Hi Jonas, I need a robot hand from you: two fingers and a thumb that swings across the palm from one side to the other, so that one hand works as a left hand, a right hand or a tripod. The customer runs returns depots with its own robot arms and pays for every repair itself. Goods come back in any shape, so the hand should wrap round whatever it meets without anyone programming each joint, and pinch small things too. We'd build 300 a year. Keep the build cost under €2,000 a hand and all tooling under €15,000.

It has to carry 3 kg in a wrapped grasp and 1 kg at any fingertip, press with 12 N at each fingertip in a pinch, and take 30 N on the palm. An empty finger should make a quarter turn in 1.2 seconds. If the power goes, it must not drop the load. Keep it under 1 kg, under 250 mm from the arm's end face to the fingertips, and under 100 mm across the palm. The arm ends in a 50 mm tube with a spigot 42 mm across and 11.5 mm long, hollow to 34 mm. The spigot has a 4 mm key and six M2.5 radial threads, 60 degrees apart and 6 mm from the face. Through it we get four wires: 24 V, 48 W at most, and RS-485. The depots are dry and indoors, and nobody washes the hand down.

A depot technician should be able to swap a broken finger in 20 minutes with hand tools, and one spare finger must fit either side. Remember what we are: a small machining shop. We mill aluminium with nothing thinner than a 3 mm cutter, we cut our own simple moulds, and one person assembles.

## Design

**What a fingertip asks of its root**

A finger has three phalanges: 36 mm from root to middle joint, 25 mm to the tip joint and 37 mm to the end. Open and slightly curled, the fingertip's end lies 93 mm from the root axis. Pressing there with 12 N takes 12 × 0.093 = 1.12 N m, and 1 kg takes 9.8 × 0.093 = 0.91 N m. The press sizes the drive, and I rate each root at 1.15 N m.

**One motor for three joints**

A motor at every joint means ten geared motors with the thumb's swivel. That eats the €2,000, and a motor 35 mm long does not fit between joints 25 mm apart. Tendons would fit, but they stretch and need resetting at the customer's cost.

I use one motor per digit and steel links. A pair of cranks on the root axis pulls two long links. These turn rockers on the middle pin, and a short link runs on to the third phalanx. In free air the digit swings as one piece. When the first phalanx meets the goods, the crank goes on and folds the other two round them. The first phalanx stops at 90 degrees and the crank runs to 130.

**Keeping a pinching finger straight**

The lever lengths decide whether a pinch buckles the finger. Open, the middle joint gets 0.41 of the crank's torque and the tip joint 0.135. A 12 N pinch at the middle of the pad needs 0.91 N m at the root, so the links close the middle joint with 0.41 × 0.91 = 0.37 N m. The pinch presses it back with 12 × 0.049 = 0.59 N m, so it stays on its stop. The price shows in a wrap: with the first phalanx blocked, the fingertip gives about 0.41 × 1.15 / 0.049 = 9.6 N.

**Holding on without power**

A plain gear train of about 15:1 behind the motor would give the torque, but it runs backwards when the power goes. It would need four brakes, and the finger motors already end 0.3 mm above the floor of their room in the palm.

A single-start worm holds by itself. With module 0.5 on a 10 mm pitch diameter its lead angle is 2.9 degrees, which locks down to a friction of about 0.05. A 16 mm brushless gear motor of 0.086 N m drives it through 17 and 27 teeth, and the wheel has 30: 0.086 × 27/17 × 0.95 × 30 × 0.31 = 1.2 N m. At the motor's 750 rpm free the gears give 94 deg/s; I count on 92, a quarter turn in 0.98 s.

At the 1.5 N m peak the worm's thrust is 1.5 / 0.0075 = 200 N, on a ball thrust bearing of 590 N static. The worm is hardened and polished 42CrMo4. The bronze wheel is bought, because a throated wheel needs a hob that 1,200 wheels a year do not repay.

**A thumb that changes sides**

The thumb stands on a block that turns 90 degrees each way about a vertical axis 7.5 mm in front of the wrist's. The block already holds the thumb's own motor, and the arm's spigot fills the collar, so the swivel motor lies across the palm above. It uses the same motor and wheel, with 22 and 34 teeth.

The block runs in a needle bearing above and a ball bearing in the collar, 69 mm apart. At 1.45 N m the worm pushes the wheel with 193 N, which alone puts about 220 N on the needles, rated at 2,750 N static. The block's back has a radius of 19.5 mm and clears the recess by 0.5 mm. Two pads on the frame stop it and serve for homing.

**Frame, bones and skin**

A die-cast palm would take most of the tooling money and still need its bearing seats machined. I mill it from 6061, with pocket corners for a 6 mm cutter and slots for a 5 mm one. Finger bases and motor mounts are milled from 6061 as well. The phalanges' cores are 7075, since they are only 1.5 to 1.7 mm thick where the pivots pass. Their inner corners of 1.55 mm suit the 3 mm cutter.

Cranks and links are laser-cut from hard 301 strip, 1.2 and 1.5 mm thick. Sleeves are moulded in PC-ABS, and pads and fingertips pressed in NBR. That makes three sleeve moulds and five rubber moulds, all small enough to cut here. The thumb shares every piece with the fingers except its base, first sleeve, third phalanx and tip.

**Eight wires through a turning pivot**

Each motor's lead ends in a plug on one board behind the back cover. The thumb's lead has to cross the swivel. A slip ring for eight cores costs money and wears, so the lead lies in a loose coil of two and a half turns inside the block and takes the half turn by winding up and down. It leaves through a hollow pivot with a 10 mm bore, which its plug passes. A fixed guide then carries it across the collar, inside the arm's hollow spigot, to a channel in the palm's back.

**Building it, and taking a finger off**

The thumb block goes into the frame first and the collar closes it in. The swivel drive follows, then the right finger, the left finger and the thumb, and last the board, the cover and the palm pad. Each digit grows on its mount: worm, base, wheel with cranks, then the phalanges.

For a swap, back out the set screw in the finger's base, drive the finger shut, undo the two M2 screws that are now open from above, and lift it off its mount with its worm. Motor and wiring stay. Left and right fingers are identical. The worm's shim has to be picked again for 0.03 mm of end play, and the finger homed again.

With a dead or jammed drive the finger can't be folded off those two screws, so its phalanges come off first, unfolded. Back out the set screw and take off the second sleeve, then the first. Undo the gear guard's two screws, with a 2.5 mm driver leant a little inward past the cheeks, and the root shaft's cap screw, with an angled key. Push out both halves of the shaft. The wheel's rim reaches 8.15 mm from the root axis and the worm's crest begins at 7.0 mm, so the wheel is free after 1.15 mm. Draw it 1.5 mm forward and lift it out with the guard and the phalanges. The base's two screws are then open from above. That makes eight screws in place of three. If the motor itself is dead, it is changed together with its mount: two more screws, and the back cover's six to reach its plug.

**Check against the brief**

- 12 N in a pinch: the drive meets it at the middle of the pad, with 0.91 of 1.15 N m. The very end takes 1.12, which isn't shown, as little is left if the worm's friction is worse than I assume. Its efficiency has to be measured; a shortfall needs a slower spur pair. In a tripod pinch the thumb's motor could press with only about 1.15 / 0.071 = 16 N, so the thumb stands still on its locked worm and the two fingers press. Their 24 × 0.071 = 1.7 N m puts 1.7 / 0.0075 = 227 N on its thrust bearing of 590 N static. The wheel's teeth bear the same, and their strength is still to be worked out.
- 1 kg at a fingertip: met. The thumb carries it sideways on the swivel's locked worm: 9.8 × 0.127 = 1.25 N m puts 1.25 / 0.0075 = 167 N on a thrust bearing of 590 N static, before the thumb's own weight. Swinging the load upward there is above the rated 1.15 N m and works only in short bursts toward the 1.45 peak, so the arm has to do the lifting.
- Left hand, right hand and tripod: met, the thumb turns 90 degrees each way.
- Pinching small things: not shown. The fingertips stand 44 mm apart; anything narrower needs the thumb and one finger, in a pose I have yet to work out.
- 3 kg wrapped, and wrapping odd shapes: to be tested.
- 30 N on the palm: met; it spreads over a pad crest of about 510 mm², 0.06 MPa, and bends the palm's waist with 30 × 0.07 = 2.1 N m, under 30 MPa in its 4.5 mm wall, where 6061-T6 yields at 276.
- Quarter turn in 1.2 s: met, 0.98 s.
- Holding without power: met as long as the worm's friction stays above 0.05; creep under vibration is to be tested.
- Under 1 kg: estimates run from 750 to about 850 g; to be weighed.
- Length 224 mm and palm width 86 mm: met. The thumb swung sideways reaches 127 mm from its axis.
- Arm's end: met in diameter, length, key width and screws. The key's notch is 3 mm long and midway between two screws; the brief gives neither, so the arm's drawing must confirm them. The collar is 50 mm across with a 42 H7 bore, a key notch and six countersunk holes. In a bore just 11.5 mm deep, a spigot 0.2 mm over length would hold the faces apart, so a groove over the spigot's rim makes the bore 12 mm deep there.
- 24 V, 48 W: met only with a limit in the firmware, to be tested. Four motors at 0.5 A use all of it. The logic's half watt comes on top, so the firmware holds the four together at 1.9 A: 45.6 W, and 46.1 W with the logic. The wrist socket has four poles, for this and RS-485, whose link is untested.
- Dry and indoors: met. The joints are open, with gaps of about half a millimetre over the root gears, so dust can get in; a greasing interval has to be set.
- Finger swap in 20 minutes: to be tested, with a live drive and with a dead one, when the finger cannot be folded off its screws and eight screws have to come out in place of three, or sixteen if the motor is changed too. One spare for both sides: met.
- Cost and tooling: not costed; parts, hours and moulds must be added up before release. One motor per digit, the milled palm, the shared pieces and the small moulds serve them.

Three weak spots stay open. There is no slip clutch: a 50 N knock on a fingertip puts 50 × 93 / 7.5 = 620 N through the wheel's teeth, more than the thrust bearing's rating. The drive needs a clutch, or a bearing and teeth sized for the knock. Grip force is read only from motor current, through a worm with much friction; if that proves too coarse, the fingertips need sensors. And the pins that join each pair of cranks and each pair of rockers are riveted flush, the first because the cranks run 0.1 mm from the base's walls, so worn links mean drilling out rivets. Removable pins need more room there.

design.py (build123d, millimetres) builds the pieces and their assembly, and ends with product, the parts list, where each made piece names the folder of its shop programs. Its other words: bodies: what moves as one, the first standing still; joins: how the copies of a body hold; joints: a tree, each at 0 in the pose drawn; stops: copies that meet at the end of a range; loops: pins that close a linkage; couples: gears, screws, belts and cables; springs: their two ends; cables: drawn only; order: each copy with the way it comes from, and how far; show: about six seconds of the product at work; stands: false if it is held, hung or bolted down; mounted: what a wall, door or bench holds; part_of: the larger machine; yearly: how many are made in a year; spec: the ratings, loads, sizes and flows of such a product; drives: what moves each axis; tools: tool points with their payload. Part 1 of 3:

FILE: design.py
"""Three-finger adaptive hand: two fingers and a swivelling thumb, each with one worm drive and a double four-bar."""

from collections import namedtuple
from functools import cache
from math import acos, asin, atan2, cos, degrees, dist, pi, radians, sin, sqrt, tan

from build123d import *


def spot(centre, radius, angle):
    return (centre[0] + radius * cos(radians(angle)), centre[1] + radius * sin(radians(angle)))


def heading(start, end):
    return degrees(atan2(end[1] - start[1], end[0] - start[0]))


# ---- Layout of the hand
FINGER_X, ROOT_Y, ROOT_Z = 31, -5, 133
SWIVEL_Y, SWIVEL_POSE, SWIVEL_TRAVEL = -7.5, -8, 90
THUMB_REACH, THUMB_Z = 42, 68

# ---- A digit's frame: X across, Y toward its back, Z along it, origin on the root axis; angles run from Y to Z
ORIGIN = (0, 0)
FIRST_LENGTH, FIRST_LEAN = 36, -11
SECOND_LENGTH, SECOND_LEAN = 25, 20
FINGER_TIP_LEAN, THUMB_TIP_LEAN = 30, 38
ROOT_RANGE, MIDDLE_RANGE, TIP_RANGE = 90, 70, 60  # from the open stops, which leave the outer joints a little bent
CRANK_RANGE = 130  # the last 40 fold the outer joints until the fingertip lies on the palm
MIDDLE = spot(ORIGIN, FIRST_LENGTH, 90 + FIRST_LEAN)
TIP = spot(MIDDLE, SECOND_LENGTH, 90 + SECOND_LEAN)

# ---- Linkage: lever lengths and angles
# On their open stops the middle and tip joints get 0.41 and 0.135 of the crank's torque: less than a pinch presses them back with, so they stay straight
CRANK_ARM, CRANK_ANGLE, CRANK_DISC, CRANK_END = 11.8, 107, 8.1, 2.1
CRANK_NECK, LONG_LINK_EYE = 1.5, 2.2  # half the arm's width; the radius of the link's end on the crank
ROCKER_LONG, ROCKER_LONG_ANGLE = 5.2, 104
ROCKER_SHORT, ROCKER_SHORT_ANGLE = 8, 178
TIP_LEVER, TIP_LEVER_ANGLE, TIP_NOSE_ANGLE = 4.7, 132, 158
CRANK_PIN = spot(ORIGIN, CRANK_ARM, CRANK_ANGLE)
LONG_PIN = spot(MIDDLE, ROCKER_LONG, ROCKER_LONG_ANGLE)
SHORT_PIN = spot(MIDDLE, ROCKER_SHORT, ROCKER_SHORT_ANGLE)
LEVER_PIN = spot(TIP, TIP_LEVER, TIP_LEVER_ANGLE)
LINK_SHEET, ROCKER_SHEET = 1.5, 1.2
JOINT_PIN, LINK_PIN, ROOT_SHAFT, ROOT_FLAT = 2.5, 2, 4, 3.6
RIVET, RIVET_HEAD, CRANK_SPACER, ROCKER_SPACER = 1.6, 2.3, 2.5, 3  # a rivet draws each pair of cranks or rockers onto a hard spacer, on which the link turns
RUNNING, PRESS, PIN_PRESS, RING_PRESS = 0.03, 0.02, 0.01, 0.01  # play of a pivot; interference of a gear or bush, of a dowel, and of a bearing in its seat
LEAD_IN = 0.5

# ---- Layers across a digit, from its middle plane outward
ROCKER_X, LONG_LINK_X, CRANK_X = 0.85, 2.15, 3.8
GUARD_X, LUG_IN, LUG_OUT = 3.6, 5.4, 7.4
CHEEK_IN, CHEEK_OUT, EAR_IN, CORE_X = 5.7, 7.4, 7.5, 9
SLEEVE_X, BASE_X = 10.25, 10.7

# ---- Phalanges
EAR, ROOT_EAR, STOP = 3.55, 4, 3.8  # STOP: from a pivot to the shoulder that ends its travel both ways
SHOULDER = MIDDLE[1] - STOP
FIRST_FACE, SECOND_FACE, WEB = -5.8, -9.3, 1.5
SEAM = ((3.3, 2.7), (10.5, 7.2))  # the first core rests on the base along this line when the digit is open
Bridge = namedtuple("Bridge", "front back low high")  # joins a core's cheeks, seats the springs and takes the sleeve's screw
FIRST_BRIDGE, SECOND_BRIDGE = Bridge(5.8, 9.8, 18.5, 23.5), Bridge(-2.8, 1.2, 10, 15)
PAD_PEG, FIRST_PEG, SECOND_PEG = 2.5, (6.4, 22), (0, 21)
SLEEVE_SIDE, SLEEVE_BACK, SLEEVE_BEVEL, SLEEVE_DRAFT = 1.05, 1.3, 2.1, 0.6
FINGER_FIRST_BACK = ((15.3, 1), (15.2, 10), (14.2, 21), (13.2, 28), (13.7, 32), (14.6, 35.5), (13.5, 39.8), (11.6, 42))
THUMB_FIRST_BACK = ((20.5, 1), (19.6, 10), (17.2, 19), (14.8, 27), (14.3, 32), (14.6, 35.5), (13.5, 39.8), (11.6, 42))
SECOND_BACK = ((7.4, 1), (6.5, 7), (5.4, 13), (5.4, 17), (6.3, 21), (7, 24.5), (6.3, 28), (4.6, 31.5), (3.7, 33))
# Rows of a third phalanx: along, half width, back, front
FINGER_TIP_ROWS = ((4.8, 9.6, 7, -6), (11.3, 9.6, 6.6, -10), (15, 9.9, 6, -12.3), (19, 10, 5.2, -13), (23.5, 9.9, 4.3, -12.6), (28, 9.4, 3.3, -10.8), (32, 8.2, 2.5, -7.9), (35, 6.1, 1.8, -4.9), (36.6, 3.7, 1.2, -2.6), (37.2, 1.6, 0.6, -1.1))
THUMB_TIP_ROWS = ((5.3, 9.6, 6.4, -8), (12, 9.7, 4.9, -12.4), (15, 9.9, 4.3, -13.3), (18, 10, 3.7, -13.3), (22, 9.7, 3, -12.2), (26, 9, 2.5, -9.8), (29, 7.6, 2.1, -7.1), (31, 5.7, 1.6, -4.6), (32.3, 3.5, 1.1, -2.5), (32.8, 1.6, 0.6, -1.1))
TONGUE_X, TONGUE_DEEP, GLUE = 5.6, 7, 0.05
SKIRT = 0.9  # a rubber pad's rim, in place of a feather edge

# ---- Springs and bushes. A spring gives 5.7 N mm with its joint open, and bears 1140 MPa with it shut
WIRE, COIL, COIL_PITCH, COIL_TURNS, SPRING_X, PRELOAD = 0.5, 2.7, 0.54, 5, 2.4, 55
LONG_LEG, CHEEK_LEG, SHORT_LEG = 13, 10.5, 8
BUSH, BUSH_SEAT, BUSH_X = 4.5, 4, 2.1
ROOT_BUSH, ROOT_FLANGE, ROOT_FLANGE_X = 6, 7.6, 6.9

# ---- Gearing
MOTOR_D, MOTOR_LENGTH, MOTOR_SHAFT, MOTOR_FLAT, MOTOR_STUB, MOTOR_PILOT, MOTOR_SCREWS = 16, 35, 3, 2.5, 5.6, 6, 12
MOTOR_LEAD, LEAD_D, LEAD_SLOT = 33.5, 2, 5.2  # the lead leaves the can's side, so far behind its face, and slides down a slot beside the bore
SPUR_MODULE, SPUR_WIDTH, SPUR_BACKLASH = 0.5, 2.8, 0.04
PINION_TEETH, GEAR_TEETH, SWIVEL_PINION_TEETH, SWIVEL_GEAR_TEETH = 17, 27, 22, 34
WORM_MODULE, WORM_D, WORM_HALF, WORM_NECK, WORM_BACKLASH = 0.5, 10, 3.2, 7, 0.03  # a lead angle of 2.9 degrees, which locks down to a friction of 0.05
WHEEL_TEETH, WHEEL_WIDTH, WHEEL_RIM, WHEEL_HUB, WHEEL_HALF, HEX = 30, 6, 16.3, 9, 3.75, 6
WORM_LEAD, WHEEL_PITCH = pi * WORM_MODULE, WORM_MODULE * WHEEL_TEETH / 2
WORM_Y = WORM_D / 2 + WHEEL_PITCH
MOTOR_Y = WORM_Y - SPUR_MODULE * (PINION_TEETH + GEAR_TEETH) / 2
MOTOR_Z, SPUR_Z = -14.1, -11.2
GEAR_SEAT, GEAR_HUB, GEAR_CUP, GEAR_HIGH, SWIVEL_GEAR_SEAT = 4, 10.6, 8.4, 5.9, 2.5
Bearing = namedtuple("Bearing", "bore outside width flange lip", defaults=(0, 0))
THRUST, WRAPPED_BUSH, SINTERED_BUSH = Bearing(3, 8, 3.5), Bearing(3, 4.5, 3), Bearing(3, 6, 4, 9, 1.5)
NEEDLE_BEARING_BORE, NEEDLE_BEARING_OD, NEEDLE_BEARING_L = 8, 12, 8  # HK0808, 2750 N static; 20 N on the side of the thumb's tip load it with 390 N
NEEDLE_BEARING_NEEDLE, NEEDLE_BEARING_N, NEEDLE_BEARING_WALL = 1.5, 15, 0.5
CUP_PRESS = 0.03  # a drawn cup takes an R6 seat in aluminium, and no shoulder
UPPER_BEARING, THRUST_WASHER, LOWER_BEARING = Bearing(NEEDLE_BEARING_BORE, NEEDLE_BEARING_OD, NEEDLE_BEARING_L), Bearing(8.1, 15, 0.5), Bearing(12, 18, 4, 19.5, 0.8)
THRUST_SEAT, BUSH_MOUTH = THRUST.outside + 0.1, WRAPPED_BUSH.outside + 0.4
SHIM, END_PLAY = 0.5, 0.03  # each shim is picked for its measured gap, from 0.3 to 0.7 in steps of 0.05

# ---- Bases
BASE_FOOT, BASE_FRONT, BASE_LEDGE, BASE_DECK, LUG = -18, -12.5, -8.6, 8.4, 8.6
BASE_FACET, BASE_BROW = (3.7, 6), (0.6, 1.9)  # bevels of the front's upright corners, across and deep; and of its top edge, deep and high
BASE_GAP = 0.1  # under its foot, so that it seats on the motor mount alone
SHUT_SLOPE = ((-5.5, BASE_LEDGE), (1, -4))  # the first core lands on this slope of the side walls when the digit is shut
FINGER_BASE_BACK = ((25, -18), (24.5, -9), (22.9, -2), (19.6, 4.7), (15.8, 10))
THUMB_BASE_BACK = ((26.5, -18), (28.8, -13), (28.4, -6), (24.8, 3), (20.6, 10))
FINGER_BASE_BEVEL, THUMB_BASE_BEVEL = 1.5, 3
MOUNT_X, MOUNT_FRONT, MOUNT_BACK, MOUNT_TOP, MOUNT_SUNK, MOUNT_CORNER = 9, -7.7, 21, -11.5, 1, 3.2
CRANK_FLOOR = round(spot(ORIGIN, CRANK_ARM, CRANK_ANGLE + CRANK_RANGE)[1] - LONG_LINK_EYE - 0.3, 1)
PIT_X, PIT_Y, PIT_BACK, PIT_CORNER, DECK_FRONT = 4.5, -9.9, -4.5, 1.55, 7.6  # the cranks' ends dip into a pit behind the front wall
BAFFLE_IN, BAFFLE_OUT, BAFFLE_END, BAFFLE_TOP = 4.95, 5.85, -1, -8.35  # a wall of the mount that shuts the pinion off from the pit
THRUST_Z = MOUNT_TOP - 0.3
MOUNT_SCREWS, GUARD_SCREWS = (5.8, 16.5), (4.6, 11.7)
BASE_SCREWS, BASE_SCREW_SEAT = (7.9, 7.8), -3.4  # two screws along the worm draw base and mount down together; a full grip pulls each with 170 N
SET_SCREW_Z, HOOK_HOLE = -14.3, (6.7, -15.6)
WORM_ROOF = WORM_HALF + SHIM + END_PLAY + SINTERED_BUSH.lip
GUARD_WALL, GUARD_LIP, GUARD_TAIL, GUARD_WIDE = 0.8, (-3.5, BAFFLE_TOP + 0.1), 15.8, 6.4  # its lip lies over the mount's wall
CAP_D, CAP_THICK = 7.2, 1.5

# ---- Palm
COLLAR_D, COLLAR_HIGH, COLLAR_SCREW_Z = 50, 16, 6
COLLAR_BORE, COLLAR_ROOF = 42, 11.5
RIM_GROOVE_D, RIM_GROOVE_DEEP = 32, 0.5  # a groove over the spigot's rim, so that the arm's face lands on the collar's
PALM_FRONT, PALM_BACK, COVER_BACK, PALM_BEVEL = -14.5, 17, 20, 2
PALM_TOP = ROOT_Z + BASE_FOOT
RECESS_TOP, RECESS_BACK, LUG_BOTTOM, COVER_FOOT = 82, 12.5, 79.5, 70
PALM_SIDE = ((43, PALM_TOP), (43, 106), (40.6, RECESS_TOP), (36.6, 62))
PALM_WAIST = ((36.6, 62), (27.4, 53.4), (22, 46), (19, 36), (16.4, COLLAR_HIGH))
ROOM_FLOOR, ROOM_ROOF, ROOM_FRONT, CHANNEL_FLOOR, BOARD_ROOF = 83.6, 113.5, -12.5, 14.3, 112.6
BOSS_X, BOSS_BACK, BOSS_TOP = 7.6, 0, 87.7  # carries the upper bearing, close under the wheel
LEDGE_Y, INSULATOR = 14.8, 0.8  # an insulating plate lies between the board and the frame's ledges and gears
BOARD_Y = LEDGE_Y + INSULATOR
FIELD_X, FIELD_FOOT, FIELD_RISE, COVER_WALL = 33, 83, 1.3, 1.2  # the cover is raised over the board's plugs
BOARD_SIZE, BOARD_CORNER, BOARD_THICK, BOARD_Z = (72, 22), 3, 1.2, 101.3
BOARD_SCREWS = [(side * 33.7, 104) for side in (-1, 1)]
PLUG_X, PLUG_MOUTH = {"left finger": -27.5, "swivel": -15.5, "thumb": 15.5, "right finger": 27.5}, 93.2  # the supply's socket lies between them
COVER_SCREWS = [(side * x, z) for side in (-1, 1) for x, z in ((38.7, 104), (33, 75), (6.5, 40))]
TENON_X, TENON_BACK, TENON_TOP = 10.5, 22.5, 34  # the collar's tenon lies in the palm's back, and carries the hand's moments
TENON_SCREWS = [(side * 6.5, z) for side in (-1, 1) for z in (20.5, 29.5)]
CHANNEL_X, PLUG_WAY = 2.7, (12, 7)  # the leads' way up the palm's back; the opening in the collar that their plugs pass
SOCKET_AT, SOCKET_EARS = (-6.5, 5), 7
SWIVEL_STOPS = (13.5, 18.5, 62, 70)  # pads on which the block's sides land, and on which the swivel is homed
CARRIER_FACE, PLATEAU_FACE, PAD_FACE, PLATEAU_X, CARRIER_SCREWS = -16.5, -20.3, -23.3, 28, (24.5, 99.5)
PAD_RIM, PAD_CREST = ((41, 114.5), (38.6, 84)), ((30.5, 104), (29.5, 95.5))

# ---- Thumb block and swivel
BLOCK_X, BLOCK_BOTTOM, BLOCK_STEP, BLOCK_TOP, BLOCK_NECK, BLOCK_WINGS = 19.5, 18, 55, 77, 16, -10.3
BLOCK_FRONT = -THUMB_REACH - BASE_FOOT
BLOCK_ROOM, BLOCK_ROOF, FOOT_D, FOOT_THICK = 34, 53.4, 36, 3
LEAD_WELL, PIVOT_BORE = 24, 10  # the thumb motor's plug passes both
GROMMET, GROMMET_SQUEEZE, GROMMET_SLIT = 4, 0.4, 0.4  # pressed into the well, it closes on the lead
LOOP_RADIUS, LOOP_TURNS, LOOP_IN, LOOP_OUT = 14, 2.5, (75, 10), (150, 14)  # the lead's coil; the angle and height in which it swings out to it, and back to the axis
GUIDE_TOP, GUIDE_RUN, GUIDE_BEND, GUIDE_END, GUIDE_RISE = 22, 5.5, 6.4, 6.8, 58  # the lead's way from the pivot across the collar, and its angle where it leaves
GUIDE_FACE, GUIDE_BACK, GUIDE_HALF, GUIDE_GROOVE = -1.3, 3, 2.4, 1.9  # the groove grips the lead
GUIDE_SCREWS, GUIDE_LUG = [(6.3, y) for y in (1.8, 6.8)], 8
FLANGE_D, FLANGE_Z, FLANGE_THICK = 28, 76.4, 2
FLANGE_SCREWS = [spot(ORIGIN, 11, angle) for angle in (-25, 25, 155, 205)]
WHEEL_Z, MOTOR_LEAN = 92.9, 118
SWIVEL_WORM_AT = (SWIVEL_Y + WORM_Y, WHEEL_Z)
SWIVEL_MOTOR_AT = spot(SWIVEL_WORM_AT, SPUR_MODULE * (SWIVEL_PINION_TEETH + SWIVEL_GEAR_TEETH) / 2, MOTOR_LEAN)
# The bracket's two walls stand on both sides of the wheel; the worm goes in through the cap's bore in the left one
BRACKET_IN, BRACKET_LEFT, BRACKET_RIGHT, BRACKET_BACK, BRACKET_TOP = 8.6, -14.6, 17.8, 13.4, 101.5
BRACKET_FEET, BRACKET_PIN_Z = (-11.6, 13.2), 87
CAP_BORE, CAP_FLANGE, CAP_SCREWS, CAP_LEAN = 11.5, 2, 7.9, 45
MOTOR_PLATE, THRUST_FLOOR = MOUNT_TOP - MOTOR_Z, 3.5  # the floor holds a bush, behind a thrust bearing
SWIVEL_MOTOR_X = BRACKET_RIGHT - MOTOR_PLATE
SWIVEL_GEAR_X = SWIVEL_MOTOR_X + SPUR_Z - MOTOR_Z

# ---- Holes. tap: depth of the thread; sink: diameter of the countersink or lead-in; bore: a counterbore's diameter and depth; both: sunk at both ends
Drilling = namedtuple("Drilling", "at way d depth through ream tap sink bore both", defaults=(False, False, 0, 0, None, False))
COARSE = {1.6: 0.35, 2: 0.4, 2.5: 0.45, 3: 0.5}
EAST, WEST, NORTH, SOUTH, UP, DOWN = (1, 0, 0), (-1, 0, 0), (0, 1, 0), (0, -1, 0), (0, 0, 1), (0, 0, -1)
SINK = {2: 4.5, 2.5: 5.6, 3: 6.8}  # for countersunk heads


def drill(holes):
    """Cuts the holes out of the part that is being built."""
    for hole in holes:
        r = hole.d / 2
        core = r - COARSE[hole.d] / 2 if hole.tap else r
        if hole.bore:
            wall = [(hole.bore[0] / 2, 0), (hole.bore[0] / 2, hole.bore[1]), (r, hole.bore[1])]
        else:
            wall = [(hole.sink / 2, 0), (r, hole.sink / 2 - r)] if hole.sink else [(r, 0)]
        if hole.tap and hole.tap < hole.depth:
            wall += [(r, hole.tap), (core, hole.tap), (core, hole.depth)]
        elif hole.both:
            wall += [(r, hole.depth + r - hole.sink / 2), (hole.sink / 2, hole.depth)]
        else:
            wall += [(r, hole.depth)]
        point = hole.depth + (0 if hole.through else core / tan(radians(59)))
        section = outline((0, -0.5), (wall[0][0], -0.5), *wall, (0, point))
        add(Plane(hole.at, z_dir=hole.way) * Solid.revolve(Plane.XZ * section, 360, Axis.Z), mode=Mode.SUBTRACT)


def outline(*points):
    """A polygon; a third number rounds its corner."""
    with BuildSketch() as shape:
        Polygon(*[point[:2] for point in points], align=None)
    return eased(shape.sketch, *[point for point in points if len(point) > 2])


def eased(shape, *corners):
    """Rounds the corners that lie nearest to the given places (x, y, radius)."""
    face = shape.face()
    for x, y, radius in corners:
        face = face.fillet_2d(radius, [face.vertices().sort_by_distance((x, y, 0))[0]])
    return face


def belt(*wheels):
    """The outline of a belt laid anticlockwise round wheels (x, y, radius); a radius of 0 is a corner."""
    normals = [heading(a, b) - degrees(acos((a[2] - b[2]) / dist(a[:2], b[:2]))) for a, b in zip(wheels, wheels[1:] + wheels[:1])]
    with BuildSketch() as shape:
        with BuildLine():
            for k, (wheel, following) in enumerate(zip(wheels, wheels[1:] + wheels[:1])):
                if wheel[2]:
                    CenterArc(wheel[:2], wheel[2], normals[k - 1], (normals[k] - normals[k - 1]) % 360)
                Line(spot(wheel, wheel[2], normals[k]), spot(following, following[2], normals[k]))
        make_face()
    return shape.face()


def panel(x0, x1, y0, y1, radius=0):
    return outline(*[(x, y, radius) if radius else (x, y) for x, y in ((x0, y0), (x1, y0), (x1, y1), (x0, y1))])


def disc(centre, radius):
    return Face(Wire.make_circle(radius, Plane((*centre, 0))))


def mirrored(half):
    """The points of a right half, and then those of its left twin."""
    return [*half, *[(-point[0], *point[1:]) for point in reversed(half)]]


def along_x(shape, start, end, mode=Mode.ADD):
    extrude(Plane.YZ.offset(start) * shape, end - start, dir=EAST, mode=mode)


def along_y(shape, start, end, mode=Mode.ADD):
    extrude(Plane.XZ.offset(-start) * shape, end - start, dir=NORTH, mode=mode)


def along_z(shape, start, end, mode=Mode.ADD):
    extrude(Plane.XY.offset(start) * shape, end - start, dir=UP, mode=mode)


def both_sides(shape, inner, outer, mode=Mode.ADD):
    along_x(shape, inner, outer, mode)
    along_x(shape, -outer, -inner, mode)


def turned(*contour):
    """Revolves a contour of (diameter, z) about Z."""
    revolve(Plane.XZ * outline(*[(d / 2, z) for d, z in contour]), Axis.Z)


def arched(back, half, bevel, front, shift=0):
    """A body 2 x half wide behind the plane y = front, whose back follows a curve and is bevelled at both sides."""
    def section(x, drop):
        with BuildSketch() as shape:
            with BuildLine():
                curve = Spline(*[(y - shift - drop, z) for y, z in back])
                Polyline(curve @ 1, (front, back[-1][1]), (front, back[0][1]), curve @ 0)
            make_face()
        return (Plane.YZ.offset(x) * shape.face()).outer_wire()
    return Solid.make_loft([section(-half, bevel), section(bevel - half, 0), section(half - bevel, 0), section(half, bevel)], ruled=True)


# ======== Bases of the digits

MOUNT_FOOT = BASE_FOOT - MOUNT_SUNK
MOUNT_HOLES = [
    Drilling((0, WORM_Y, THRUST_Z), DOWN, WRAPPED_BUSH.outside, THRUST_Z - MOTOR_Z, through=True, ream=True, sink=BUSH_MOUTH),
    Drilling((0, MOTOR_Y, MOUNT_TOP), DOWN, MOTOR_PILOT + 0.05, MOTOR_PLATE, through=True),
    *[Drilling((side * MOTOR_SCREWS / 2, MOTOR_Y, MOUNT_TOP), DOWN, 2.2, MOTOR_PLATE, through=True, sink=SINK[2]) for side in (-1, 1)],
    *[Drilling((side * MOUNT_SCREWS[0], MOUNT_SCREWS[1], MOUNT_TOP), DOWN, 2.7, MOUNT_TOP - MOUNT_FOOT, through=True, bore=(4.8, 3.2)) for side in (-1, 1)],
]


def mount_plan(play=RUNNING):
    """The pocket that takes a motor mount; without play, the mount itself."""
    return panel(-MOUNT_X - play, MOUNT_X + play, MOUNT_FRONT - play, MOUNT_BACK + play, MOUNT_CORNER + play)


def make_motor_mount():
    motor_axis, (screw_x, screw_y) = (0, MOTOR_Y), BASE_SCREWS
    baffle = (disc(motor_axis, BAFFLE_OUT) - disc(motor_axis, BAFFLE_IN)) & panel(-MOUNT_X, MOUNT_X, MOUNT_FRONT, BAFFLE_END)
    with BuildPart() as mount:
        along_z(mount_plan(0), MOUNT_FOOT, MOUNT_TOP)
        chamfer(mount.edges().filter_by(Plane.XY), LEAD_IN)
        along_z(baffle, MOUNT_TOP, BAFFLE_TOP)
        along_z(disc(motor_axis, MOTOR_D / 2 + 0.1), MOUNT_FOOT, MOTOR_Z, Mode.SUBTRACT)
        along_z(disc((0, WORM_Y), 3.5), MOUNT_FOOT, MOTOR_Z, Mode.SUBTRACT)
        along_z(disc((0, WORM_Y), THRUST_SEAT / 2), THRUST_Z, MOUNT_TOP, Mode.SUBTRACT)
        along_z(panel(-PIT_X - PIT_CORNER, PIT_X + PIT_CORNER, MOUNT_FRONT - 3, PIT_BACK, PIT_CORNER), CRANK_FLOOR, MOUNT_TOP, Mode.SUBTRACT)  # way for the cranks' ends
        for side in (-1, 1):  # ways for the base's screws
            along_z(belt((side * (screw_x + 0.4), screw_y, 1.6), (side * (MOUNT_X + 1), screw_y, 1.6)), MOUNT_FOOT, MOUNT_TOP, Mode.SUBTRACT)
        drill(MOUNT_HOLES)
    return mount.part


BASE_SCREW_HOLES = [Drilling((side * BASE_SCREWS[0], BASE_SCREWS[1], BASE_SCREW_SEAT), DOWN, 2.2, BASE_SCREW_SEAT - MOUNT_TOP, through=True) for side in (-1, 1)]
SET_SCREW_HOLE = Drilling((0, BASE_FRONT, SET_SCREW_Z), NORTH, 2, MOUNT_FRONT - BASE_FRONT, through=True, tap=MOUNT_FRONT - BASE_FRONT)  # its set screw takes up the play round the mount


def base_holes(thumb):
    deck, hook = BASE_DECK - WORM_ROOF, Drilling((BASE_X, *HOOK_HOLE), WEST, 2.5, BASE_X - MOUNT_X, through=True)  # a hook lifts a finger's base off its mount
    return [
        Drilling((ROOT_FLANGE_X, 0, 0), WEST, ROOT_BUSH, 2 * ROOT_FLANGE_X, through=True, ream=True, sink=ROOT_BUSH + 0.4, both=True),
        Drilling((0, WORM_Y, WORM_ROOF), UP, SINTERED_BUSH.outside, deck, through=True, ream=True, sink=SINTERED_BUSH.outside + 2 * LEAD_IN),
        *[Drilling((side * GUARD_SCREWS[0], GUARD_SCREWS[1], BASE_DECK), DOWN, 1.6, deck, through=True, tap=deck) for side in (-1, 1)],
        *([] if thumb else [hook]),
    ]


def base_screw_holes(thumb):
    return BASE_SCREW_HOLES + ([] if thumb else [SET_SCREW_HOLE])


def seam_line(thumb):
    """The top edge of a base's side wall, from the root's notch to the back."""
    return [*SEAM, (22, 10)] if thumb else [SEAM[0], (15, 10), (22, 10)]


def base(thumb):
    back, bevel = (THUMB_BASE_BACK, THUMB_BASE_BEVEL) if thumb else (FINGER_BASE_BACK, FINGER_BASE_BEVEL)
    seam, top, notch = seam_line(thumb), back[-1][1], ROOT_EAR + 0.3
    with BuildSketch() as above_wall:
        add(outline((BASE_FRONT - 1, BASE_LEDGE), *SHUT_SLOPE, (1, 1.26), *seam[1:], (22, top + 1), (BASE_FRONT - 1, top + 1)))
        Circle(notch)
    above_wall = eased(above_wall.sketch, (*SEAM[0], 1.6), (*SHUT_SLOPE[0], 2.6))
    with BuildSketch() as above_lugs:
        add(panel(BASE_FRONT - 1, 22, BASE_LEDGE, top + 1))
        add(outline((-6.6, BASE_LEDGE), (23, BASE_LEDGE), (23, BASE_DECK), (0, BASE_DECK), (-6.6, 0)), mode=Mode.SUBTRACT)
        Circle(LUG, mode=Mode.SUBTRACT)
    foot, pit = BASE_FOOT + BASE_GAP, belt(*[(side * PIT_X, PIT_Y, PIT_CORNER) for side in (-1, 1)])
    with BuildPart() as body:
        add(arched(back, BASE_X, bevel, BASE_FRONT))
        along_z(outline(*mirrored([(BASE_X - BASE_FACET[0], BASE_FRONT), (BASE_X, BASE_FRONT + BASE_FACET[1]), (BASE_X, 30)])), foot, top, Mode.INTERSECT)
        along_x(outline((BASE_FRONT, BASE_LEDGE - BASE_BROW[1]), (BASE_FRONT + BASE_BROW[0], BASE_LEDGE), (BASE_FRONT, BASE_LEDGE)), -BASE_X, BASE_X, Mode.SUBTRACT)
        both_sides(above_wall, LUG_OUT, BASE_X, Mode.SUBTRACT)
        along_x(above_lugs.sketch, -LUG_OUT, LUG_OUT, Mode.SUBTRACT)
        # Rooms for the mount, the spur gear, the worm, the wheel with its cranks, the bushes' flanges and the screws' heads
        along_z(mount_plan(), BASE_FOOT, MOUNT_TOP, Mode.SUBTRACT)
        loft([Plane.XY.offset(foot + rise) * mount_plan(RUNNING + LEAD_IN - rise) for rise in (0, LEAD_IN)], ruled=True, mode=Mode.SUBTRACT)
        along_z(disc((0, WORM_Y), SPUR_MODULE * (GEAR_TEETH + 3) / 2), MOUNT_TOP, SPUR_Z + SPUR_WIDTH + 0.4, Mode.SUBTRACT)
        along_z(disc((0, WORM_Y), WORM_D / 2 + 0.8), MOUNT_TOP, WORM_ROOF, Mode.SUBTRACT)
        along_z(panel(-LUG_IN, LUG_IN, 0, WORM_Y + 1, 2.6), MOUNT_TOP, WORM_ROOF, Mode.SUBTRACT)
        along_z(outline(*mirrored([(LUG_IN, PIT_Y), (LUG_IN, DECK_FRONT, 1.6)])), CRANK_FLOOR, top, Mode.SUBTRACT)
        along_z(pit, CRANK_FLOOR, BASE_LEDGE, Mode.SUBTRACT)
        both_sides(disc(ORIGIN, ROOT_FLANGE / 2 + 0.2), ROOT_FLANGE_X, LUG_OUT, Mode.SUBTRACT)
        for hole in BASE_SCREW_HOLES:
            along_z(disc(hole.at[:2], 2), BASE_SCREW_SEAT, top, Mode.SUBTRACT)
        drill(base_holes(thumb) + base_screw_holes(thumb))
    return body.part


def make_finger_base():
    return base(thumb=False)


def make_thumb_base():
    return base(thumb=True)


GUARD_TOP = BASE_DECK + GUARD_WALL
GUARD_HOLES = [Drilling((side * GUARD_SCREWS[0], GUARD_SCREWS[1], GUARD_TOP), DOWN, 1.8, GUARD_WALL, through=True) for side in (-1, 1)]


def make_gear_guard():
    """A band round the wheel, 0.25 clear of its teeth and 0.4 of the links' eyes, with a tail that roofs the cranks and is screwed to the deck."""
    lip_y, lip_z = GUARD_LIP
    with BuildSketch() as band:
        Circle(GUARD_TOP)
        Circle(BASE_DECK, mode=Mode.SUBTRACT)
        add(outline((-10, lip_z), (lip_y, lip_z), (lip_y, 0), (0, 0), (0, 10), (-10, 10)), mode=Mode.INTERSECT)
    rib = outline((DECK_FRONT - GUARD_WALL, BASE_DECK - GUARD_WALL), (DECK_FRONT, BASE_DECK - GUARD_WALL), (DECK_FRONT, BASE_DECK), (DECK_FRONT - 3, BASE_DECK))
    with BuildPart() as guard:
        along_x(band.sketch, -GUARD_X, GUARD_X)
        for half, start in ((GUARD_X, 0), (LUG_IN - 0.1, 0.8), (GUARD_WIDE, DECK_FRONT + 1.4)):
            along_z(panel(-half, half, start, GUARD_TAIL), BASE_DECK, GUARD_TOP)
        along_x(rib, -GUARD_X, GUARD_X)  # stops on the deck's edge, and so centres the band
        drill(GUARD_HOLES)
    return guard.part




def gear_outline(module, teeth, backlash):
    """Involute teeth of 20 degrees, the first one on +X."""
    pitch = module * teeth / 2
    base_circle, root, tip = pitch * cos(radians(20)), pitch - 1.25 * module, pitch + module
    involute = lambda r: tan(acos(base_circle / r)) - acos(base_circle / r)
    half = lambda r: degrees((pi * module - 2 * backlash) / (4 * pitch) + involute(pitch) - involute(r))
    radii = (base_circle, (base_circle + pitch) / 2, pitch, (pitch + tip) / 2, tip)
    edges = []
    for k in range(teeth):
        middle, step = 360 * k / teeth, 360 / teeth
        for side in (-1, 1):
            flank = [spot(ORIGIN, r, middle + side * half(r)) for r in radii]
            edges += [Edge.make_line(spot(ORIGIN, root, middle + side * half(base_circle)), flank[0]), Edge.make_spline([Vector(point) for point in flank])]
        edges.append(Edge.make_three_point_arc(*[spot(ORIGIN, tip, middle + side * half(tip)) for side in (-1, 0, 1)]))
        edges.append(Edge.make_three_point_arc(*[spot(ORIGIN, root, middle + angle) for angle in (half(base_circle), step / 2, step - half(base_circle))]))
    return Face(Wire(edges))


def hexagon(across_flats):
    return outline(*[spot(ORIGIN, across_flats / sqrt(3), 60 * k) for k in range(6)])


def gear_bore(seat, top):
    return Drilling((0, 0, top), DOWN, seat - PRESS, top, through=True, sink=seat + 0.4)  # pressed on


def flat_socket(shaft, flat, play):
    """The bore that slips over a shaft and its flat, which lies toward +X."""
    return (disc(ORIGIN, (shaft + play) / 2) & panel(-shaft, flat - (shaft - play) / 2, -shaft, shaft)).face()


PINION_SINK = 3.5
GEAR_CUP_DEEP = THRUST_Z + THRUST.width - SPUR_Z


def motor_pinion(teeth):
    socket = flat_socket(MOTOR_SHAFT, MOTOR_FLAT, RUNNING)
    with BuildPart() as gear:  # locked on its shaft with retaining compound
        along_z(gear_outline(SPUR_MODULE, teeth, SPUR_BACKLASH), 0, SPUR_WIDTH)
        along_z(socket, 0, SPUR_WIDTH, Mode.SUBTRACT)
        Cone(PINION_SINK / 2, 0, PINION_SINK / 2, align=(Align.CENTER, Align.CENTER, Align.MIN), mode=Mode.SUBTRACT)
    return gear.part


def make_pinion():
    return motor_pinion(PINION_TEETH)


def make_swivel_pinion():
    return motor_pinion(SWIVEL_PINION_TEETH)


def make_spur_gear():
    with BuildPart() as gear:  # a cup, which passes the worm's thrust to the bearing inside it
        along_z(gear_outline(SPUR_MODULE, GEAR_TEETH, SPUR_BACKLASH), 0, SPUR_WIDTH)
        along_z(disc(ORIGIN, GEAR_HUB / 2), SPUR_WIDTH, GEAR_HIGH)
        along_z(disc(ORIGIN, GEAR_CUP / 2), 0, GEAR_CUP_DEEP, Mode.SUBTRACT)
        drill([gear_bore(GEAR_SEAT, GEAR_HIGH)])
    return gear.part


def make_swivel_gear():
    with BuildPart() as gear:
        along_z(gear_outline(SPUR_MODULE, SWIVEL_GEAR_TEETH, SPUR_BACKLASH), 0, SPUR_WIDTH)
        drill([gear_bore(SWIVEL_GEAR_SEAT, SPUR_WIDTH)])
    return gear.part


WORM_TIP, WORM_ROOT, FLANK = WORM_D + 2 * WORM_MODULE, WORM_D - 2.5 * WORM_MODULE, tan(radians(20))
WORM_GROOVE = WORM_LEAD / 2 + WORM_BACKLASH - 2.5 * WORM_MODULE * FLANK  # its width at the root


def wheel_gap(z):
    """The gap that a hob of the worm's shape cuts in the wheel, at z from the wheel's middle plane."""
    hob, screw = WORM_D / 2 + 1.25 * WORM_MODULE, WORM_LEAD / (2 * pi)
    flanks = []
    for side in (-1, 1):
        points = []
        for radius in (hob - 0.4 * k for k in range(4)):
            high, along = sqrt(radius ** 2 - z ** 2), side * (WORM_LEAD / 4 - (radius - WORM_D / 2) * FLANK) + screw * asin(z / radius)
            slope = -side * FLANK * high / radius - screw * z / radius ** 2
            rolled = (WORM_D / 2 - high) / slope  # where this point's normal passes through the pitch point
            touch = (WORM_Y - high, rolled)
            points.append(spot(ORIGIN, dist(ORIGIN, touch), heading(ORIGIN, touch) - degrees((rolled - along) / WHEEL_PITCH)))
        root = spot(ORIGIN, WORM_Y - sqrt(hob ** 2 - z ** 2) - 0.02, heading(ORIGIN, points[0]))
        flanks.append([Vector(*point, z) for point in (root, *points)])
    left, right = flanks
    return Wire([*[edge for flank in flanks for edge in (Edge.make_line(*flank[:2]), Edge.make_spline(flank[1:]))], Edge.make_line(left[0], right[0]), Edge.make_line(left[-1], right[-1])])


def make_worm_wheel():
    face, mouth = WHEEL_WIDTH / 2, 2 * HEX / sqrt(3) + 0.3
    gap = Solid.make_loft([wheel_gap((face + 0.05) * k / 2) for k in range(-2, 3)])
    with BuildPart() as wheel:  # throated, so that the worm lies on it along lines: 320 MPa at the rated torque
        Cylinder(WHEEL_RIM / 2, WHEEL_WIDTH)
        Torus(WORM_Y, WORM_D / 2 - WORM_MODULE, mode=Mode.SUBTRACT)
        with PolarLocations(0, WHEEL_TEETH, start_angle=180 / WHEEL_TEETH):
            add(gap, mode=Mode.SUBTRACT)
        Cylinder(WHEEL_HUB / 2, 2 * WHEEL_HALF)
        along_z(hexagon(HEX + RUNNING), -WHEEL_HALF, WHEEL_HALF, Mode.SUBTRACT)
        drill([Drilling((0, 0, WHEEL_HALF), DOWN, HEX, 2 * WHEEL_HALF, through=True, sink=mouth, both=True)])
    return wheel.part


JOURNAL = THRUST.bore - RUNNING
CAP_X = BRACKET_LEFT - CAP_FLANGE
# Where the swivel's two thrust bearings are seated, along X
LEFT_THRUST_X, RIGHT_THRUST_X = CAP_X + THRUST_FLOOR, BRACKET_RIGHT - THRUST_FLOOR
# Steps of the two worm shafts: diameter, from, to. The swivel's runs toward -X
WORM_STEPS = ((JOURNAL, THRUST_Z - WRAPPED_BUSH.width, THRUST_Z + THRUST.width), (GEAR_SEAT, THRUST_Z + THRUST.width, SPUR_Z + GEAR_HIGH),
              (WORM_NECK, SPUR_Z + GEAR_HIGH, -WORM_HALF), (WORM_TIP, -WORM_HALF, WORM_HALF), (JOURNAL, WORM_HALF, WORM_HALF + 4.6))
SWIVEL_SHOULDERS = (THRUST.width - RIGHT_THRUST_X, -LEFT_THRUST_X - THRUST.width - SHIM - END_PLAY)
SWIVEL_WORM_STEPS = ((SWIVEL_GEAR_SEAT, -SWIVEL_GEAR_X - SPUR_WIDTH, -SWIVEL_GEAR_X), (JOURNAL, -SWIVEL_GEAR_X, SWIVEL_SHOULDERS[0]), (WORM_NECK, SWIVEL_SHOULDERS[0], -WORM_HALF),
                     (WORM_TIP, -WORM_HALF, WORM_HALF), (WORM_NECK, WORM_HALF, SWIVEL_SHOULDERS[1]), (JOURNAL, SWIVEL_SHOULDERS[1], -CAP_X))


def stepped(steps, lead=0.25):
    """The contour of a stepped shaft with a lead-in at both ends."""
    points = [point for d, start, end in steps for point in ((d, start), (d, end))]
    (d0, z0), (d1, z1) = points[0], points[-1]
    return [(d0 - 2 * lead, z0), (d0, z0 + lead), *points[1:-1], (d1, z1 - lead), (d1 - 2 * lead, z1)]


def worm(steps):
    root, rise = WORM_ROOT / 2, (WORM_TIP - WORM_ROOT) / 2 + 0.15
    flare = WORM_GROOVE / 2 + rise * FLANK
    section = Plane.XZ * outline((root, -WORM_GROOVE / 2), (root + rise, -flare), (root + rise, flare), (root, WORM_GROOVE / 2))
    groove = Solid.sweep(section, Wire([Edge.make_helix(WORM_LEAD, WORM_LEAD, WORM_D / 2)]), is_frenet=True)
    contour = stepped(steps)
    with BuildPart() as shaft:  # one start, right-handed; hardened, with polished flanks
        turned((0, contour[0][1]), *contour, (0, contour[-1][1]))
        for turn in range(-3, 3):
            add(Pos(0, 0, turn * WORM_LEAD) * groove, mode=Mode.SUBTRACT)
    return shaft.part


def make_worm():
    return worm(WORM_STEPS)


def make_swivel_worm():
    return worm(SWIVEL_WORM_STEPS)


HUB_HALF, HUB_NOSE = LUG_IN - RUNNING, 5.2
HUB_END = ((HUB_NOSE, HUB_HALF), (HUB_NOSE, HUB_HALF - 0.15), (HEX - 0.2, HUB_HALF - 0.15), (HEX + 1.4, HUB_HALF - 0.6))  # a nose, and the lead-in of the hexagon's corners
HUB_PLAY = 0.01  # the root shaft slips in, and its flat turns it with the hub; the hexagon carries the drive's torque
HUB_PILOT = Drilling((0, 0, HUB_HALF), DOWN, 2 * ROOT_FLAT - ROOT_SHAFT, 2 * HUB_HALF, through=True, sink=4.4, both=True)


def make_root_hub():
    socket = flat_socket(ROOT_SHAFT, ROOT_FLAT, HUB_PLAY)
    with BuildPart() as hub:
        turned((0, HUB_HALF), *HUB_END, *[(d, -z) for d, z in reversed(HUB_END)], (0, -HUB_HALF))
        along_z(hexagon(HEX), -HUB_HALF, HUB_HALF, Mode.INTERSECT)
        drill([HUB_PILOT])
        along_z(socket, -HUB_HALF, HUB_HALF, Mode.SUBTRACT)
    return hub.part


ROOT_BUSH_STEPS = ((ROOT_BUSH + PRESS, LUG_IN, ROOT_FLANGE_X), (ROOT_FLANGE, ROOT_FLANGE_X, LUG_OUT + 0.05))
JOINT_BUSH_STEPS = ((BUSH, BUSH_X, CHEEK_IN), (BUSH_SEAT + PRESS, CHEEK_IN, CHEEK_OUT + 0.05))


def bush_bore(steps, shaft):
    return Drilling((0, 0, steps[-1][2]), DOWN, shaft + RUNNING, steps[-1][2] - steps[0][1], through=True, ream=True, sink=shaft + 0.4, both=True)


def bush(steps, shaft):
    """Its z is measured from the digit's middle plane; its outer end stands 0.05 proud, and takes the side load."""
    with BuildPart() as tube:
        turned((0, steps[0][1]), *stepped(steps, 0.2), (0, steps[-1][2]))
        drill([bush_bore(steps, shaft)])
    return tube.part


def make_root_bush():
    return bush(ROOT_BUSH_STEPS, ROOT_SHAFT)


def make_joint_bush():
    return bush(JOINT_BUSH_STEPS, JOINT_PIN)  # pressed into a cheek from inside; its body is the arbor of a spring


# The root shaft and its cap meet inside the hub, where one screw draws them together; their z is measured from the digit's middle plane
SHAFT_HALF, SHAFT_SPLIT, FLAT_END = CORE_X + 0.08, 1.5, HUB_HALF - 0.07
SHAFT_END = SHAFT_HALF + CAP_THICK
SHAFT_HOLE = Drilling((0, 0, -SHAFT_SPLIT), UP, 2, 4.8, tap=3.8, sink=2.3)
CAP_HOLE = Drilling((0, 0, SHAFT_END), DOWN, 2.2, SHAFT_END - SHAFT_SPLIT, through=True, sink=SINK[2])


def half_shaft_contour(start):
    return stepped(((ROOT_SHAFT, start, SHAFT_HALF), (CAP_D, SHAFT_HALF, SHAFT_END)), 0.3)


def half_shaft(start, hole):
    with BuildPart() as shaft:  # round where it runs in its bush, with a flat inside the hub
        turned((0, start), *half_shaft_contour(start), (0, SHAFT_END))
        along_z(panel(ROOT_FLAT - ROOT_SHAFT / 2, ROOT_SHAFT, -ROOT_SHAFT, ROOT_SHAFT), start, FLAT_END, Mode.SUBTRACT)
        drill([hole])
    return shaft.part


def make_root_shaft():
    return half_shaft(-SHAFT_SPLIT, SHAFT_HOLE)


def make_shaft_cap():
    return half_shaft(SHAFT_SPLIT, CAP_HOLE)


# ======== Links, each lying flat with its first pivot at the origin

LONG_SPAN, SHORT_SPAN = dist(CRANK_PIN, LONG_PIN), dist(SHORT_PIN, LEVER_PIN)
ROCKER_TIP = spot(ORIGIN, ROCKER_SHORT, ROCKER_SHORT_ANGLE - ROCKER_LONG_ANGLE)
# Reamed eyes: place and diameter
LONG_LINK_EYES = ((ORIGIN, CRANK_SPACER + RUNNING), ((LONG_SPAN, 0), LINK_PIN - PIN_PRESS))
ROCKER_EYES = ((ORIGIN, JOINT_PIN + RUNNING), ((ROCKER_LONG, 0), LINK_PIN + RUNNING))
SHORT_LINK_EYES = ((ORIGIN, ROCKER_SPACER + RUNNING), ((SHORT_SPAN, 0), LINK_PIN + RUNNING))


def dog_bone(span, first, second, bar, blend=1.5):
    with BuildSketch() as shape:
        add([bar, disc(ORIGIN, first), disc((span, 0), second)])
    return eased(shape.sketch, *[(x, y, blend) for x in (first, span - second) for y in (-1.4, 1.4)])


def crank_outline():
    """A disc with a narrow arm, which passes in front of the motor's pinion."""
    with BuildSketch() as shape:
        Circle(CRANK_DISC)
        add(belt((CRANK_DISC - 1, 0, CRANK_NECK), (CRANK_ARM, 0, CRANK_END)))
    return eased(shape.sketch, (CRANK_DISC, CRANK_NECK, 0.8), (CRANK_DISC, -CRANK_NECK, 0.8))


def long_link_outline():
    """Bowed back, to pass behind the first pad, and then forward, round the middle spring. At the drive's peak the bow bears 200 MPa."""
    bar = outline((-0.3, -1.3), (8.8, -5.4, 8), (26.2, 0.9, 3), (LONG_SPAN, -0.8), (LONG_SPAN, 1.6), (26.6, 3.25, 5), (8.4, -2.2, 6), (0.3, 1.1))
    return dog_bone(LONG_SPAN, LONG_LINK_EYE, 2, bar, blend=0.6)


def rocker_outline():
    return belt((0, 0, 2.8), (ROCKER_LONG, 0, 2.1), (*ROCKER_TIP, 2.1))


def short_link_outline():
    return dog_bone(SHORT_SPAN, 2.3, 2.1, panel(0, SHORT_SPAN, -1.1, 1.3))


def link_holes(eyes, thickness):
    return [Drilling((*at, thickness), DOWN, d, thickness, through=True, ream=True, sink=round(d, 1) + 0.3) for at, d in eyes]


# A crank is turned with its countersink outward; a rocker fits either side, and has two
CRANK_HOLES = [Drilling((CRANK_ARM, 0, LINK_SHEET), DOWN, RIVET, LINK_SHEET, through=True, sink=RIVET_HEAD)]
ROCKER_HOLES = [*link_holes(ROCKER_EYES, ROCKER_SHEET), Drilling((*ROCKER_TIP, ROCKER_SHEET), DOWN, RIVET, ROCKER_SHEET, through=True, sink=RIVET_HEAD, both=True)]
LONG_LINK_HOLES, SHORT_LINK_HOLES = link_holes(LONG_LINK_EYES, LINK_SHEET), link_holes(SHORT_LINK_EYES, LINK_SHEET)


def link(shape, thickness, holes, socket=None):
    with BuildPart() as plate:  # hard-rolled strip, 950 MPa yield; its eyes run in grease
        along_z(shape, 0, thickness)
        drill(holes)
        if socket:
            along_z(socket, 0, thickness, Mode.SUBTRACT)
    return plate.part


def make_crank():
    return link(crank_outline(), LINK_SHEET, CRANK_HOLES, hexagon(HEX + RUNNING))


def make_long_link():
    return link(long_link_outline(), LINK_SHEET, LONG_LINK_HOLES)


def make_rocker():
    return link(rocker_outline(), ROCKER_SHEET, ROCKER_HOLES)


def make_short_link():
    return link(short_link_outline(), LINK_SHEET, SHORT_LINK_HOLES)


def spacer(d, half):
    with BuildPart() as tube:
        turned((RIVET, -half), (d, -half), (d, half), (RIVET, half))
    return tube.part


def make_crank_spacer():
    return spacer(CRANK_SPACER, CRANK_X)


def make_rocker_spacer():
    return spacer(ROCKER_SPACER, ROCKER_X)


RIVET_SUNK = (RIVET_HEAD - RIVET) / 2
CRANK_PIN_HALF, SHORT_PIN_HALF = CRANK_X + LINK_SHEET, ROCKER_X + ROCKER_SHEET


def rivet(half):
    with BuildPart() as pin:  # as set: flush at both ends, its shank swollen to fill the holes
        turned((0, -half), (RIVET_HEAD, -half), (RIVET, RIVET_SUNK - half), (RIVET, half - RIVET_SUNK), (RIVET_HEAD, half), (0, half))
    return pin.part


def make_crank_pin():
    return rivet(CRANK_PIN_HALF)


def make_short_link_pin():
    return rivet(SHORT_PIN_HALF)


# ======== Phalanges. The second and third have their origin on their own pivot and Z along them


def pin_hole(at, d, half=CORE_X):
    return Drilling((half, *at), WEST, d, 2 * half, through=True, ream=True, sink=round(d, 1) + 0.4)


def heel(angle):
    """The flat that lies on the shoulder of the phalanx before, which is at that angle from the pivot."""
    foot = spot(ORIGIN, STOP, angle)
    return [(*spot(foot, reach, angle + 90), 0) for reach in (1.5, 3.3)]


def bridge_plan(bridge):
    """A bridge seen from the back, with the round corners that the cutter leaves at the cheeks."""
    low, high, wall = bridge.low, bridge.high, CHEEK_IN + 1
    return outline(*mirrored([(CHEEK_IN, low, 1.55), (CHEEK_IN, low - 2), (wall, low - 2), (wall, high + 2), (CHEEK_IN, high + 2), (CHEEK_IN, high, 1.55)]))


def bridge_hole(bridge):
    deep = bridge.back - bridge.front
    return Drilling((0, bridge.back, (bridge.low + bridge.high) / 2), SOUTH, 2, deep, through=True, tap=deep)


FIRST_WEB_FOOT, LINK_WINDOW, LINK_NOTCH = 14, (3.9, 21.5), (1.6, 26.5)  # ways for the links
FIRST_CORE_HOLES = [
    pin_hole(ORIGIN, ROOT_SHAFT + RUNNING), pin_hole(MIDDLE, JOINT_PIN - PIN_PRESS), bridge_hole(FIRST_BRIDGE),
    *[Drilling((side * FIRST_PEG[0], FIRST_FACE, FIRST_PEG[1]), NORTH, PAD_PEG, 2) for side in (-1, 1)],
]


def on_shut_slope(y):
    """The point of the first core, at that y, which lies on the base's slope after the quarter turn that shuts the digit."""
    (y0, z0), (y1, z1) = SHUT_SLOPE
    return (y, -y0 - (y - z0) * (y1 - y0) / (z1 - z0))

def make_first_core():
    with BuildSketch() as side:
        add(disc(ORIGIN, ROOT_EAR))
        add(outline(on_shut_slope(-3.4), (1, 1.26), SEAM[1], (11.8, 9.5), (11.3, 21), (10.3, 28), (10.3, SHOULDER), (FIRST_FACE, SHOULDER), on_shut_slope(FIRST_FACE)))
        add([panel(MIDDLE[0] - EAR, MIDDLE[0] + EAR - 0.12, SHOULDER - 1, MIDDLE[1]), disc(MIDDLE, EAR)])
        add(belt((*CRANK_PIN, 1.6), (FIRST_FACE - 1, CRANK_PIN[1], 1.6)), mode=Mode.SUBTRACT)  # the crank pin is riveted through this notch
    side = eased(side.sketch, (*SEAM[0], 1.55), (MIDDLE[0] - EAR, SHOULDER, 1.55))
    tunnel_corners = panel(-CHEEK_IN, CHEEK_IN, FIRST_FACE + WEB, 0) - panel(-CHEEK_IN, CHEEK_IN, FIRST_FACE + WEB, FIRST_BRIDGE.front, 1.55)
    with BuildPart() as core:
        along_x(side, -CORE_X, CORE_X)
        along_y(panel(-CHEEK_IN, CHEEK_IN, 0, 45), FIRST_FACE + WEB, 15, Mode.SUBTRACT)
        along_y(bridge_plan(FIRST_BRIDGE), FIRST_BRIDGE.front, FIRST_BRIDGE.back)
        along_z(tunnel_corners, FIRST_BRIDGE.low, FIRST_BRIDGE.high)  # left round by the cutter that passes before the bridge
        along_y(panel(-EAR_IN, EAR_IN, SHOULDER, 45), FIRST_FACE, 15, Mode.SUBTRACT)
        along_y(panel(-EAR_IN, EAR_IN, -10, FIRST_WEB_FOOT, 2.6), FIRST_FACE, 15, Mode.SUBTRACT)
        along_y(panel(-LINK_WINDOW[0], LINK_WINDOW[0], 0, LINK_WINDOW[1], 1.6), FIRST_FACE, 0, Mode.SUBTRACT)
        along_y(panel(-LINK_NOTCH[0], LINK_NOTCH[0], LINK_NOTCH[1], 45, 1.55), FIRST_FACE, 0, Mode.SUBTRACT)
        drill(FIRST_CORE_HOLES)
    return core.part


SECOND_WEB, SECOND_STEP = (16, 26.4), 5.5
BUSH_HOLE = Drilling((CHEEK_OUT, 0, 0), WEST, BUSH_SEAT, 2 * CHEEK_OUT, through=True, ream=True)
SECOND_CORE_HOLES = [
    BUSH_HOLE, pin_hole((0, SECOND_LENGTH), JOINT_PIN - PIN_PRESS), bridge_hole(SECOND_BRIDGE),
    Drilling((SECOND_PEG[0], SECOND_FACE, SECOND_PEG[1]), NORTH, PAD_PEG, WEB, through=True),
]


def make_second_core():
    shoulder = SECOND_LENGTH - STOP
    with BuildSketch() as side:
        add(belt((0, 0, EAR), *heel(270 - SECOND_LEAN), (3.6, 2, 0), (-STOP, 3, 0)))
        add(outline((-STOP, 3), (3.6, 2), (2.5, 13), (2.5, 17), (3.5, shoulder), (EAR, SECOND_LENGTH), (-EAR + 0.1, SECOND_LENGTH + 0.4),
                    (SECOND_FACE + WEB, SECOND_WEB[1]), (SECOND_FACE, SECOND_WEB[1]), (SECOND_FACE, SECOND_WEB[0]), (-STOP, 13.8)))
        add(disc((0, SECOND_LENGTH), EAR))
    side = eased(side.sketch, (-STOP, 13.8, 1.55), (-EAR, SECOND_LENGTH + 0.5, 1.55))
    with BuildPart() as core:
        along_x(side, -CORE_X, CORE_X)
        both_sides(panel(-6, 6, -6, SECOND_STEP), CHEEK_OUT, CORE_X, Mode.SUBTRACT)
        along_x(panel(SECOND_FACE + WEB, 6, -6, 32), -CHEEK_IN, CHEEK_IN, Mode.SUBTRACT)
        along_y(bridge_plan(SECOND_BRIDGE), SECOND_BRIDGE.front, SECOND_BRIDGE.back)
        along_z(panel(-EAR_IN, EAR_IN, SECOND_FACE + WEB - 0.35, 8, 1.55), shoulder, 32, Mode.SUBTRACT)
        drill(SECOND_CORE_HOLES)
    return core.part


def tip_sizes(thumb):
    return (THUMB_TIP_ROWS, THUMB_TIP_LEAN) if thumb else (FINGER_TIP_ROWS, FINGER_TIP_LEAN)


def tip_half(rows, column, shift=0):
    """The back (column 2) or the front (column 3) of a third phalanx, from the plane y = 0."""
    sections = []
    for row in rows:
        z, half, high, full = row[0], row[1], row[column], 0.8
        arcs = [Edge.make_bezier((side * half, shift, z), (side * half, full * high + shift, z), (side * full * half, high + shift, z), (0, high + shift, z)) for side in (1, -1)]
        sections.append(Wire([*arcs, Edge.make_line((-half, shift, z), (half, shift, z))]))
    return Solid.make_loft(sections)


def tongue(rows, play=0):
    """The stiff core of a fingertip, seen from the front."""
    start, end, half = rows[1][0] + 2 - play, rows[-1][0] - 8.5 + play, TONGUE_X + play
    return outline(*mirrored([(half, start, 1.5 + play), (half, end, 4.5 + play)]))


def lever_pin(lean):
    return spot(ORIGIN, TIP_LEVER, TIP_LEVER_ANGLE - lean)


def third_holes(thumb):
    return [BUSH_HOLE, pin_hole(lever_pin(tip_sizes(thumb)[1]), LINK_PIN - PIN_PRESS, CHEEK_OUT)]


def third_phalanx(thumb):
    rows, lean = tip_sizes(thumb)
    neck, extra = rows[0][0], radians(lean - FINGER_TIP_LEAN)
    nose = STOP - TIP_LEVER * sin(radians(TIP_NOSE_ANGLE + TIP_RANGE - SECOND_LEAN - 180))  # meets the shoulder when the joint is shut
    spring_seat = COIL * cos(extra) + SHORT_LEG * sin(extra) + WIRE / 2
    lug = belt((0, 0, EAR), *heel(270 + SECOND_LEAN - lean), (3.6, 1, 0), (3.6, 7.3, 0), (0, 7.3, 0), (*spot(ORIGIN, TIP_LEVER, TIP_NOSE_ANGLE - lean), nose))
    with BuildPart() as phalanx:
        add(tip_half(rows, 2))
        along_x(panel(-1, 10, 0, 45), -CORE_X, CORE_X, Mode.INTERSECT)
        along_x(lug, -CHEEK_OUT, CHEEK_OUT)
        along_y(tongue(rows), -TONGUE_DEEP, 0)
        along_y(panel(-CHEEK_IN, CHEEK_IN, -10, 10.5, 1.55), -10, spring_seat, Mode.SUBTRACT)
        along_x(panel(0, 10, -10, neck), -CHEEK_IN, CHEEK_IN, Mode.SUBTRACT)
        both_sides(disc(lever_pin(lean), 2.25), CHEEK_OUT, CORE_X, Mode.SUBTRACT)  # way for the lever pin
        drill(third_holes(thumb))
    return phalanx.part


def make_finger_third_phalanx():
    return third_phalanx(thumb=False)


def make_thumb_third_phalanx():
    return third_phalanx(thumb=True)


@cache
def fingertip_skin(thumb):
    """A rubber tip as a whole, with its flat sides and the fine grooves of its face."""
    rows, _ = tip_sizes(thumb)
    start, end = rows[1][0], rows[-1][0]
    with BuildPart() as grooves:
        for z in (end - 6.5, end - 9):
            along_y(panel(-4.5, 4.5, z - 0.4, z + 0.4, 0.35), -20, -2)
        for x in (-3, 0, 3):
            along_y(panel(x - 0.4, x + 0.4, end - 18, end - 11, 0.35), -20, -2)
        add(tip_half(rows, 3, shift=0.4), mode=Mode.SUBTRACT)
    with BuildPart() as skin:
        add(tip_half(rows, 3))
        along_x(panel(-20, 1, start, 45), -CORE_X, CORE_X, Mode.INTERSECT)
        add(grooves.part, mode=Mode.SUBTRACT)
    return skin.part


def fingertip(thumb):
    with BuildPart() as tip:
        add(fingertip_skin(thumb))
        along_y(tongue(tip_sizes(thumb)[0], GLUE), -TONGUE_DEEP - GLUE, 0, Mode.SUBTRACT)
    return tip.part


def make_fingertip():
    return fingertip(thumb=False)


def make_thumb_tip():
    return fingertip(thumb=True)


def cushion(rim, crest, face, top):
    """A pad that rises straight from the plane y = face, and then tapers from its rim to its crest at y = top."""
    loft([Plane.XZ.offset(-face) * rim, Plane.XZ.offset(SKIRT - face) * rim, Plane.XZ.offset(-top) * crest], ruled=True)


def first_pad_skin():
    with BuildPart() as skin:  # high enough to keep the work off the cranks' ends
        cushion(panel(-CORE_X, CORE_X, FIRST_WEB_FOOT - 0.7, 30, 2), panel(-7.3, 7.3, 16.5, 25, 1.5), FIRST_FACE, -9)
    return skin.part


def make_first_pad():
    with BuildPart() as pad:
        add(first_pad_skin())
        along_y(panel(-1, 1, LINK_NOTCH[1], 35, 0.9), -10, FIRST_FACE, Mode.SUBTRACT)  # lets the short link by when the digit is shut
        for side in (-1, 1):
            along_y(disc((side * FIRST_PEG[0], FIRST_PEG[1]), PAD_PEG / 2 - GLUE), FIRST_FACE, FIRST_FACE + WEB)
    return pad.part
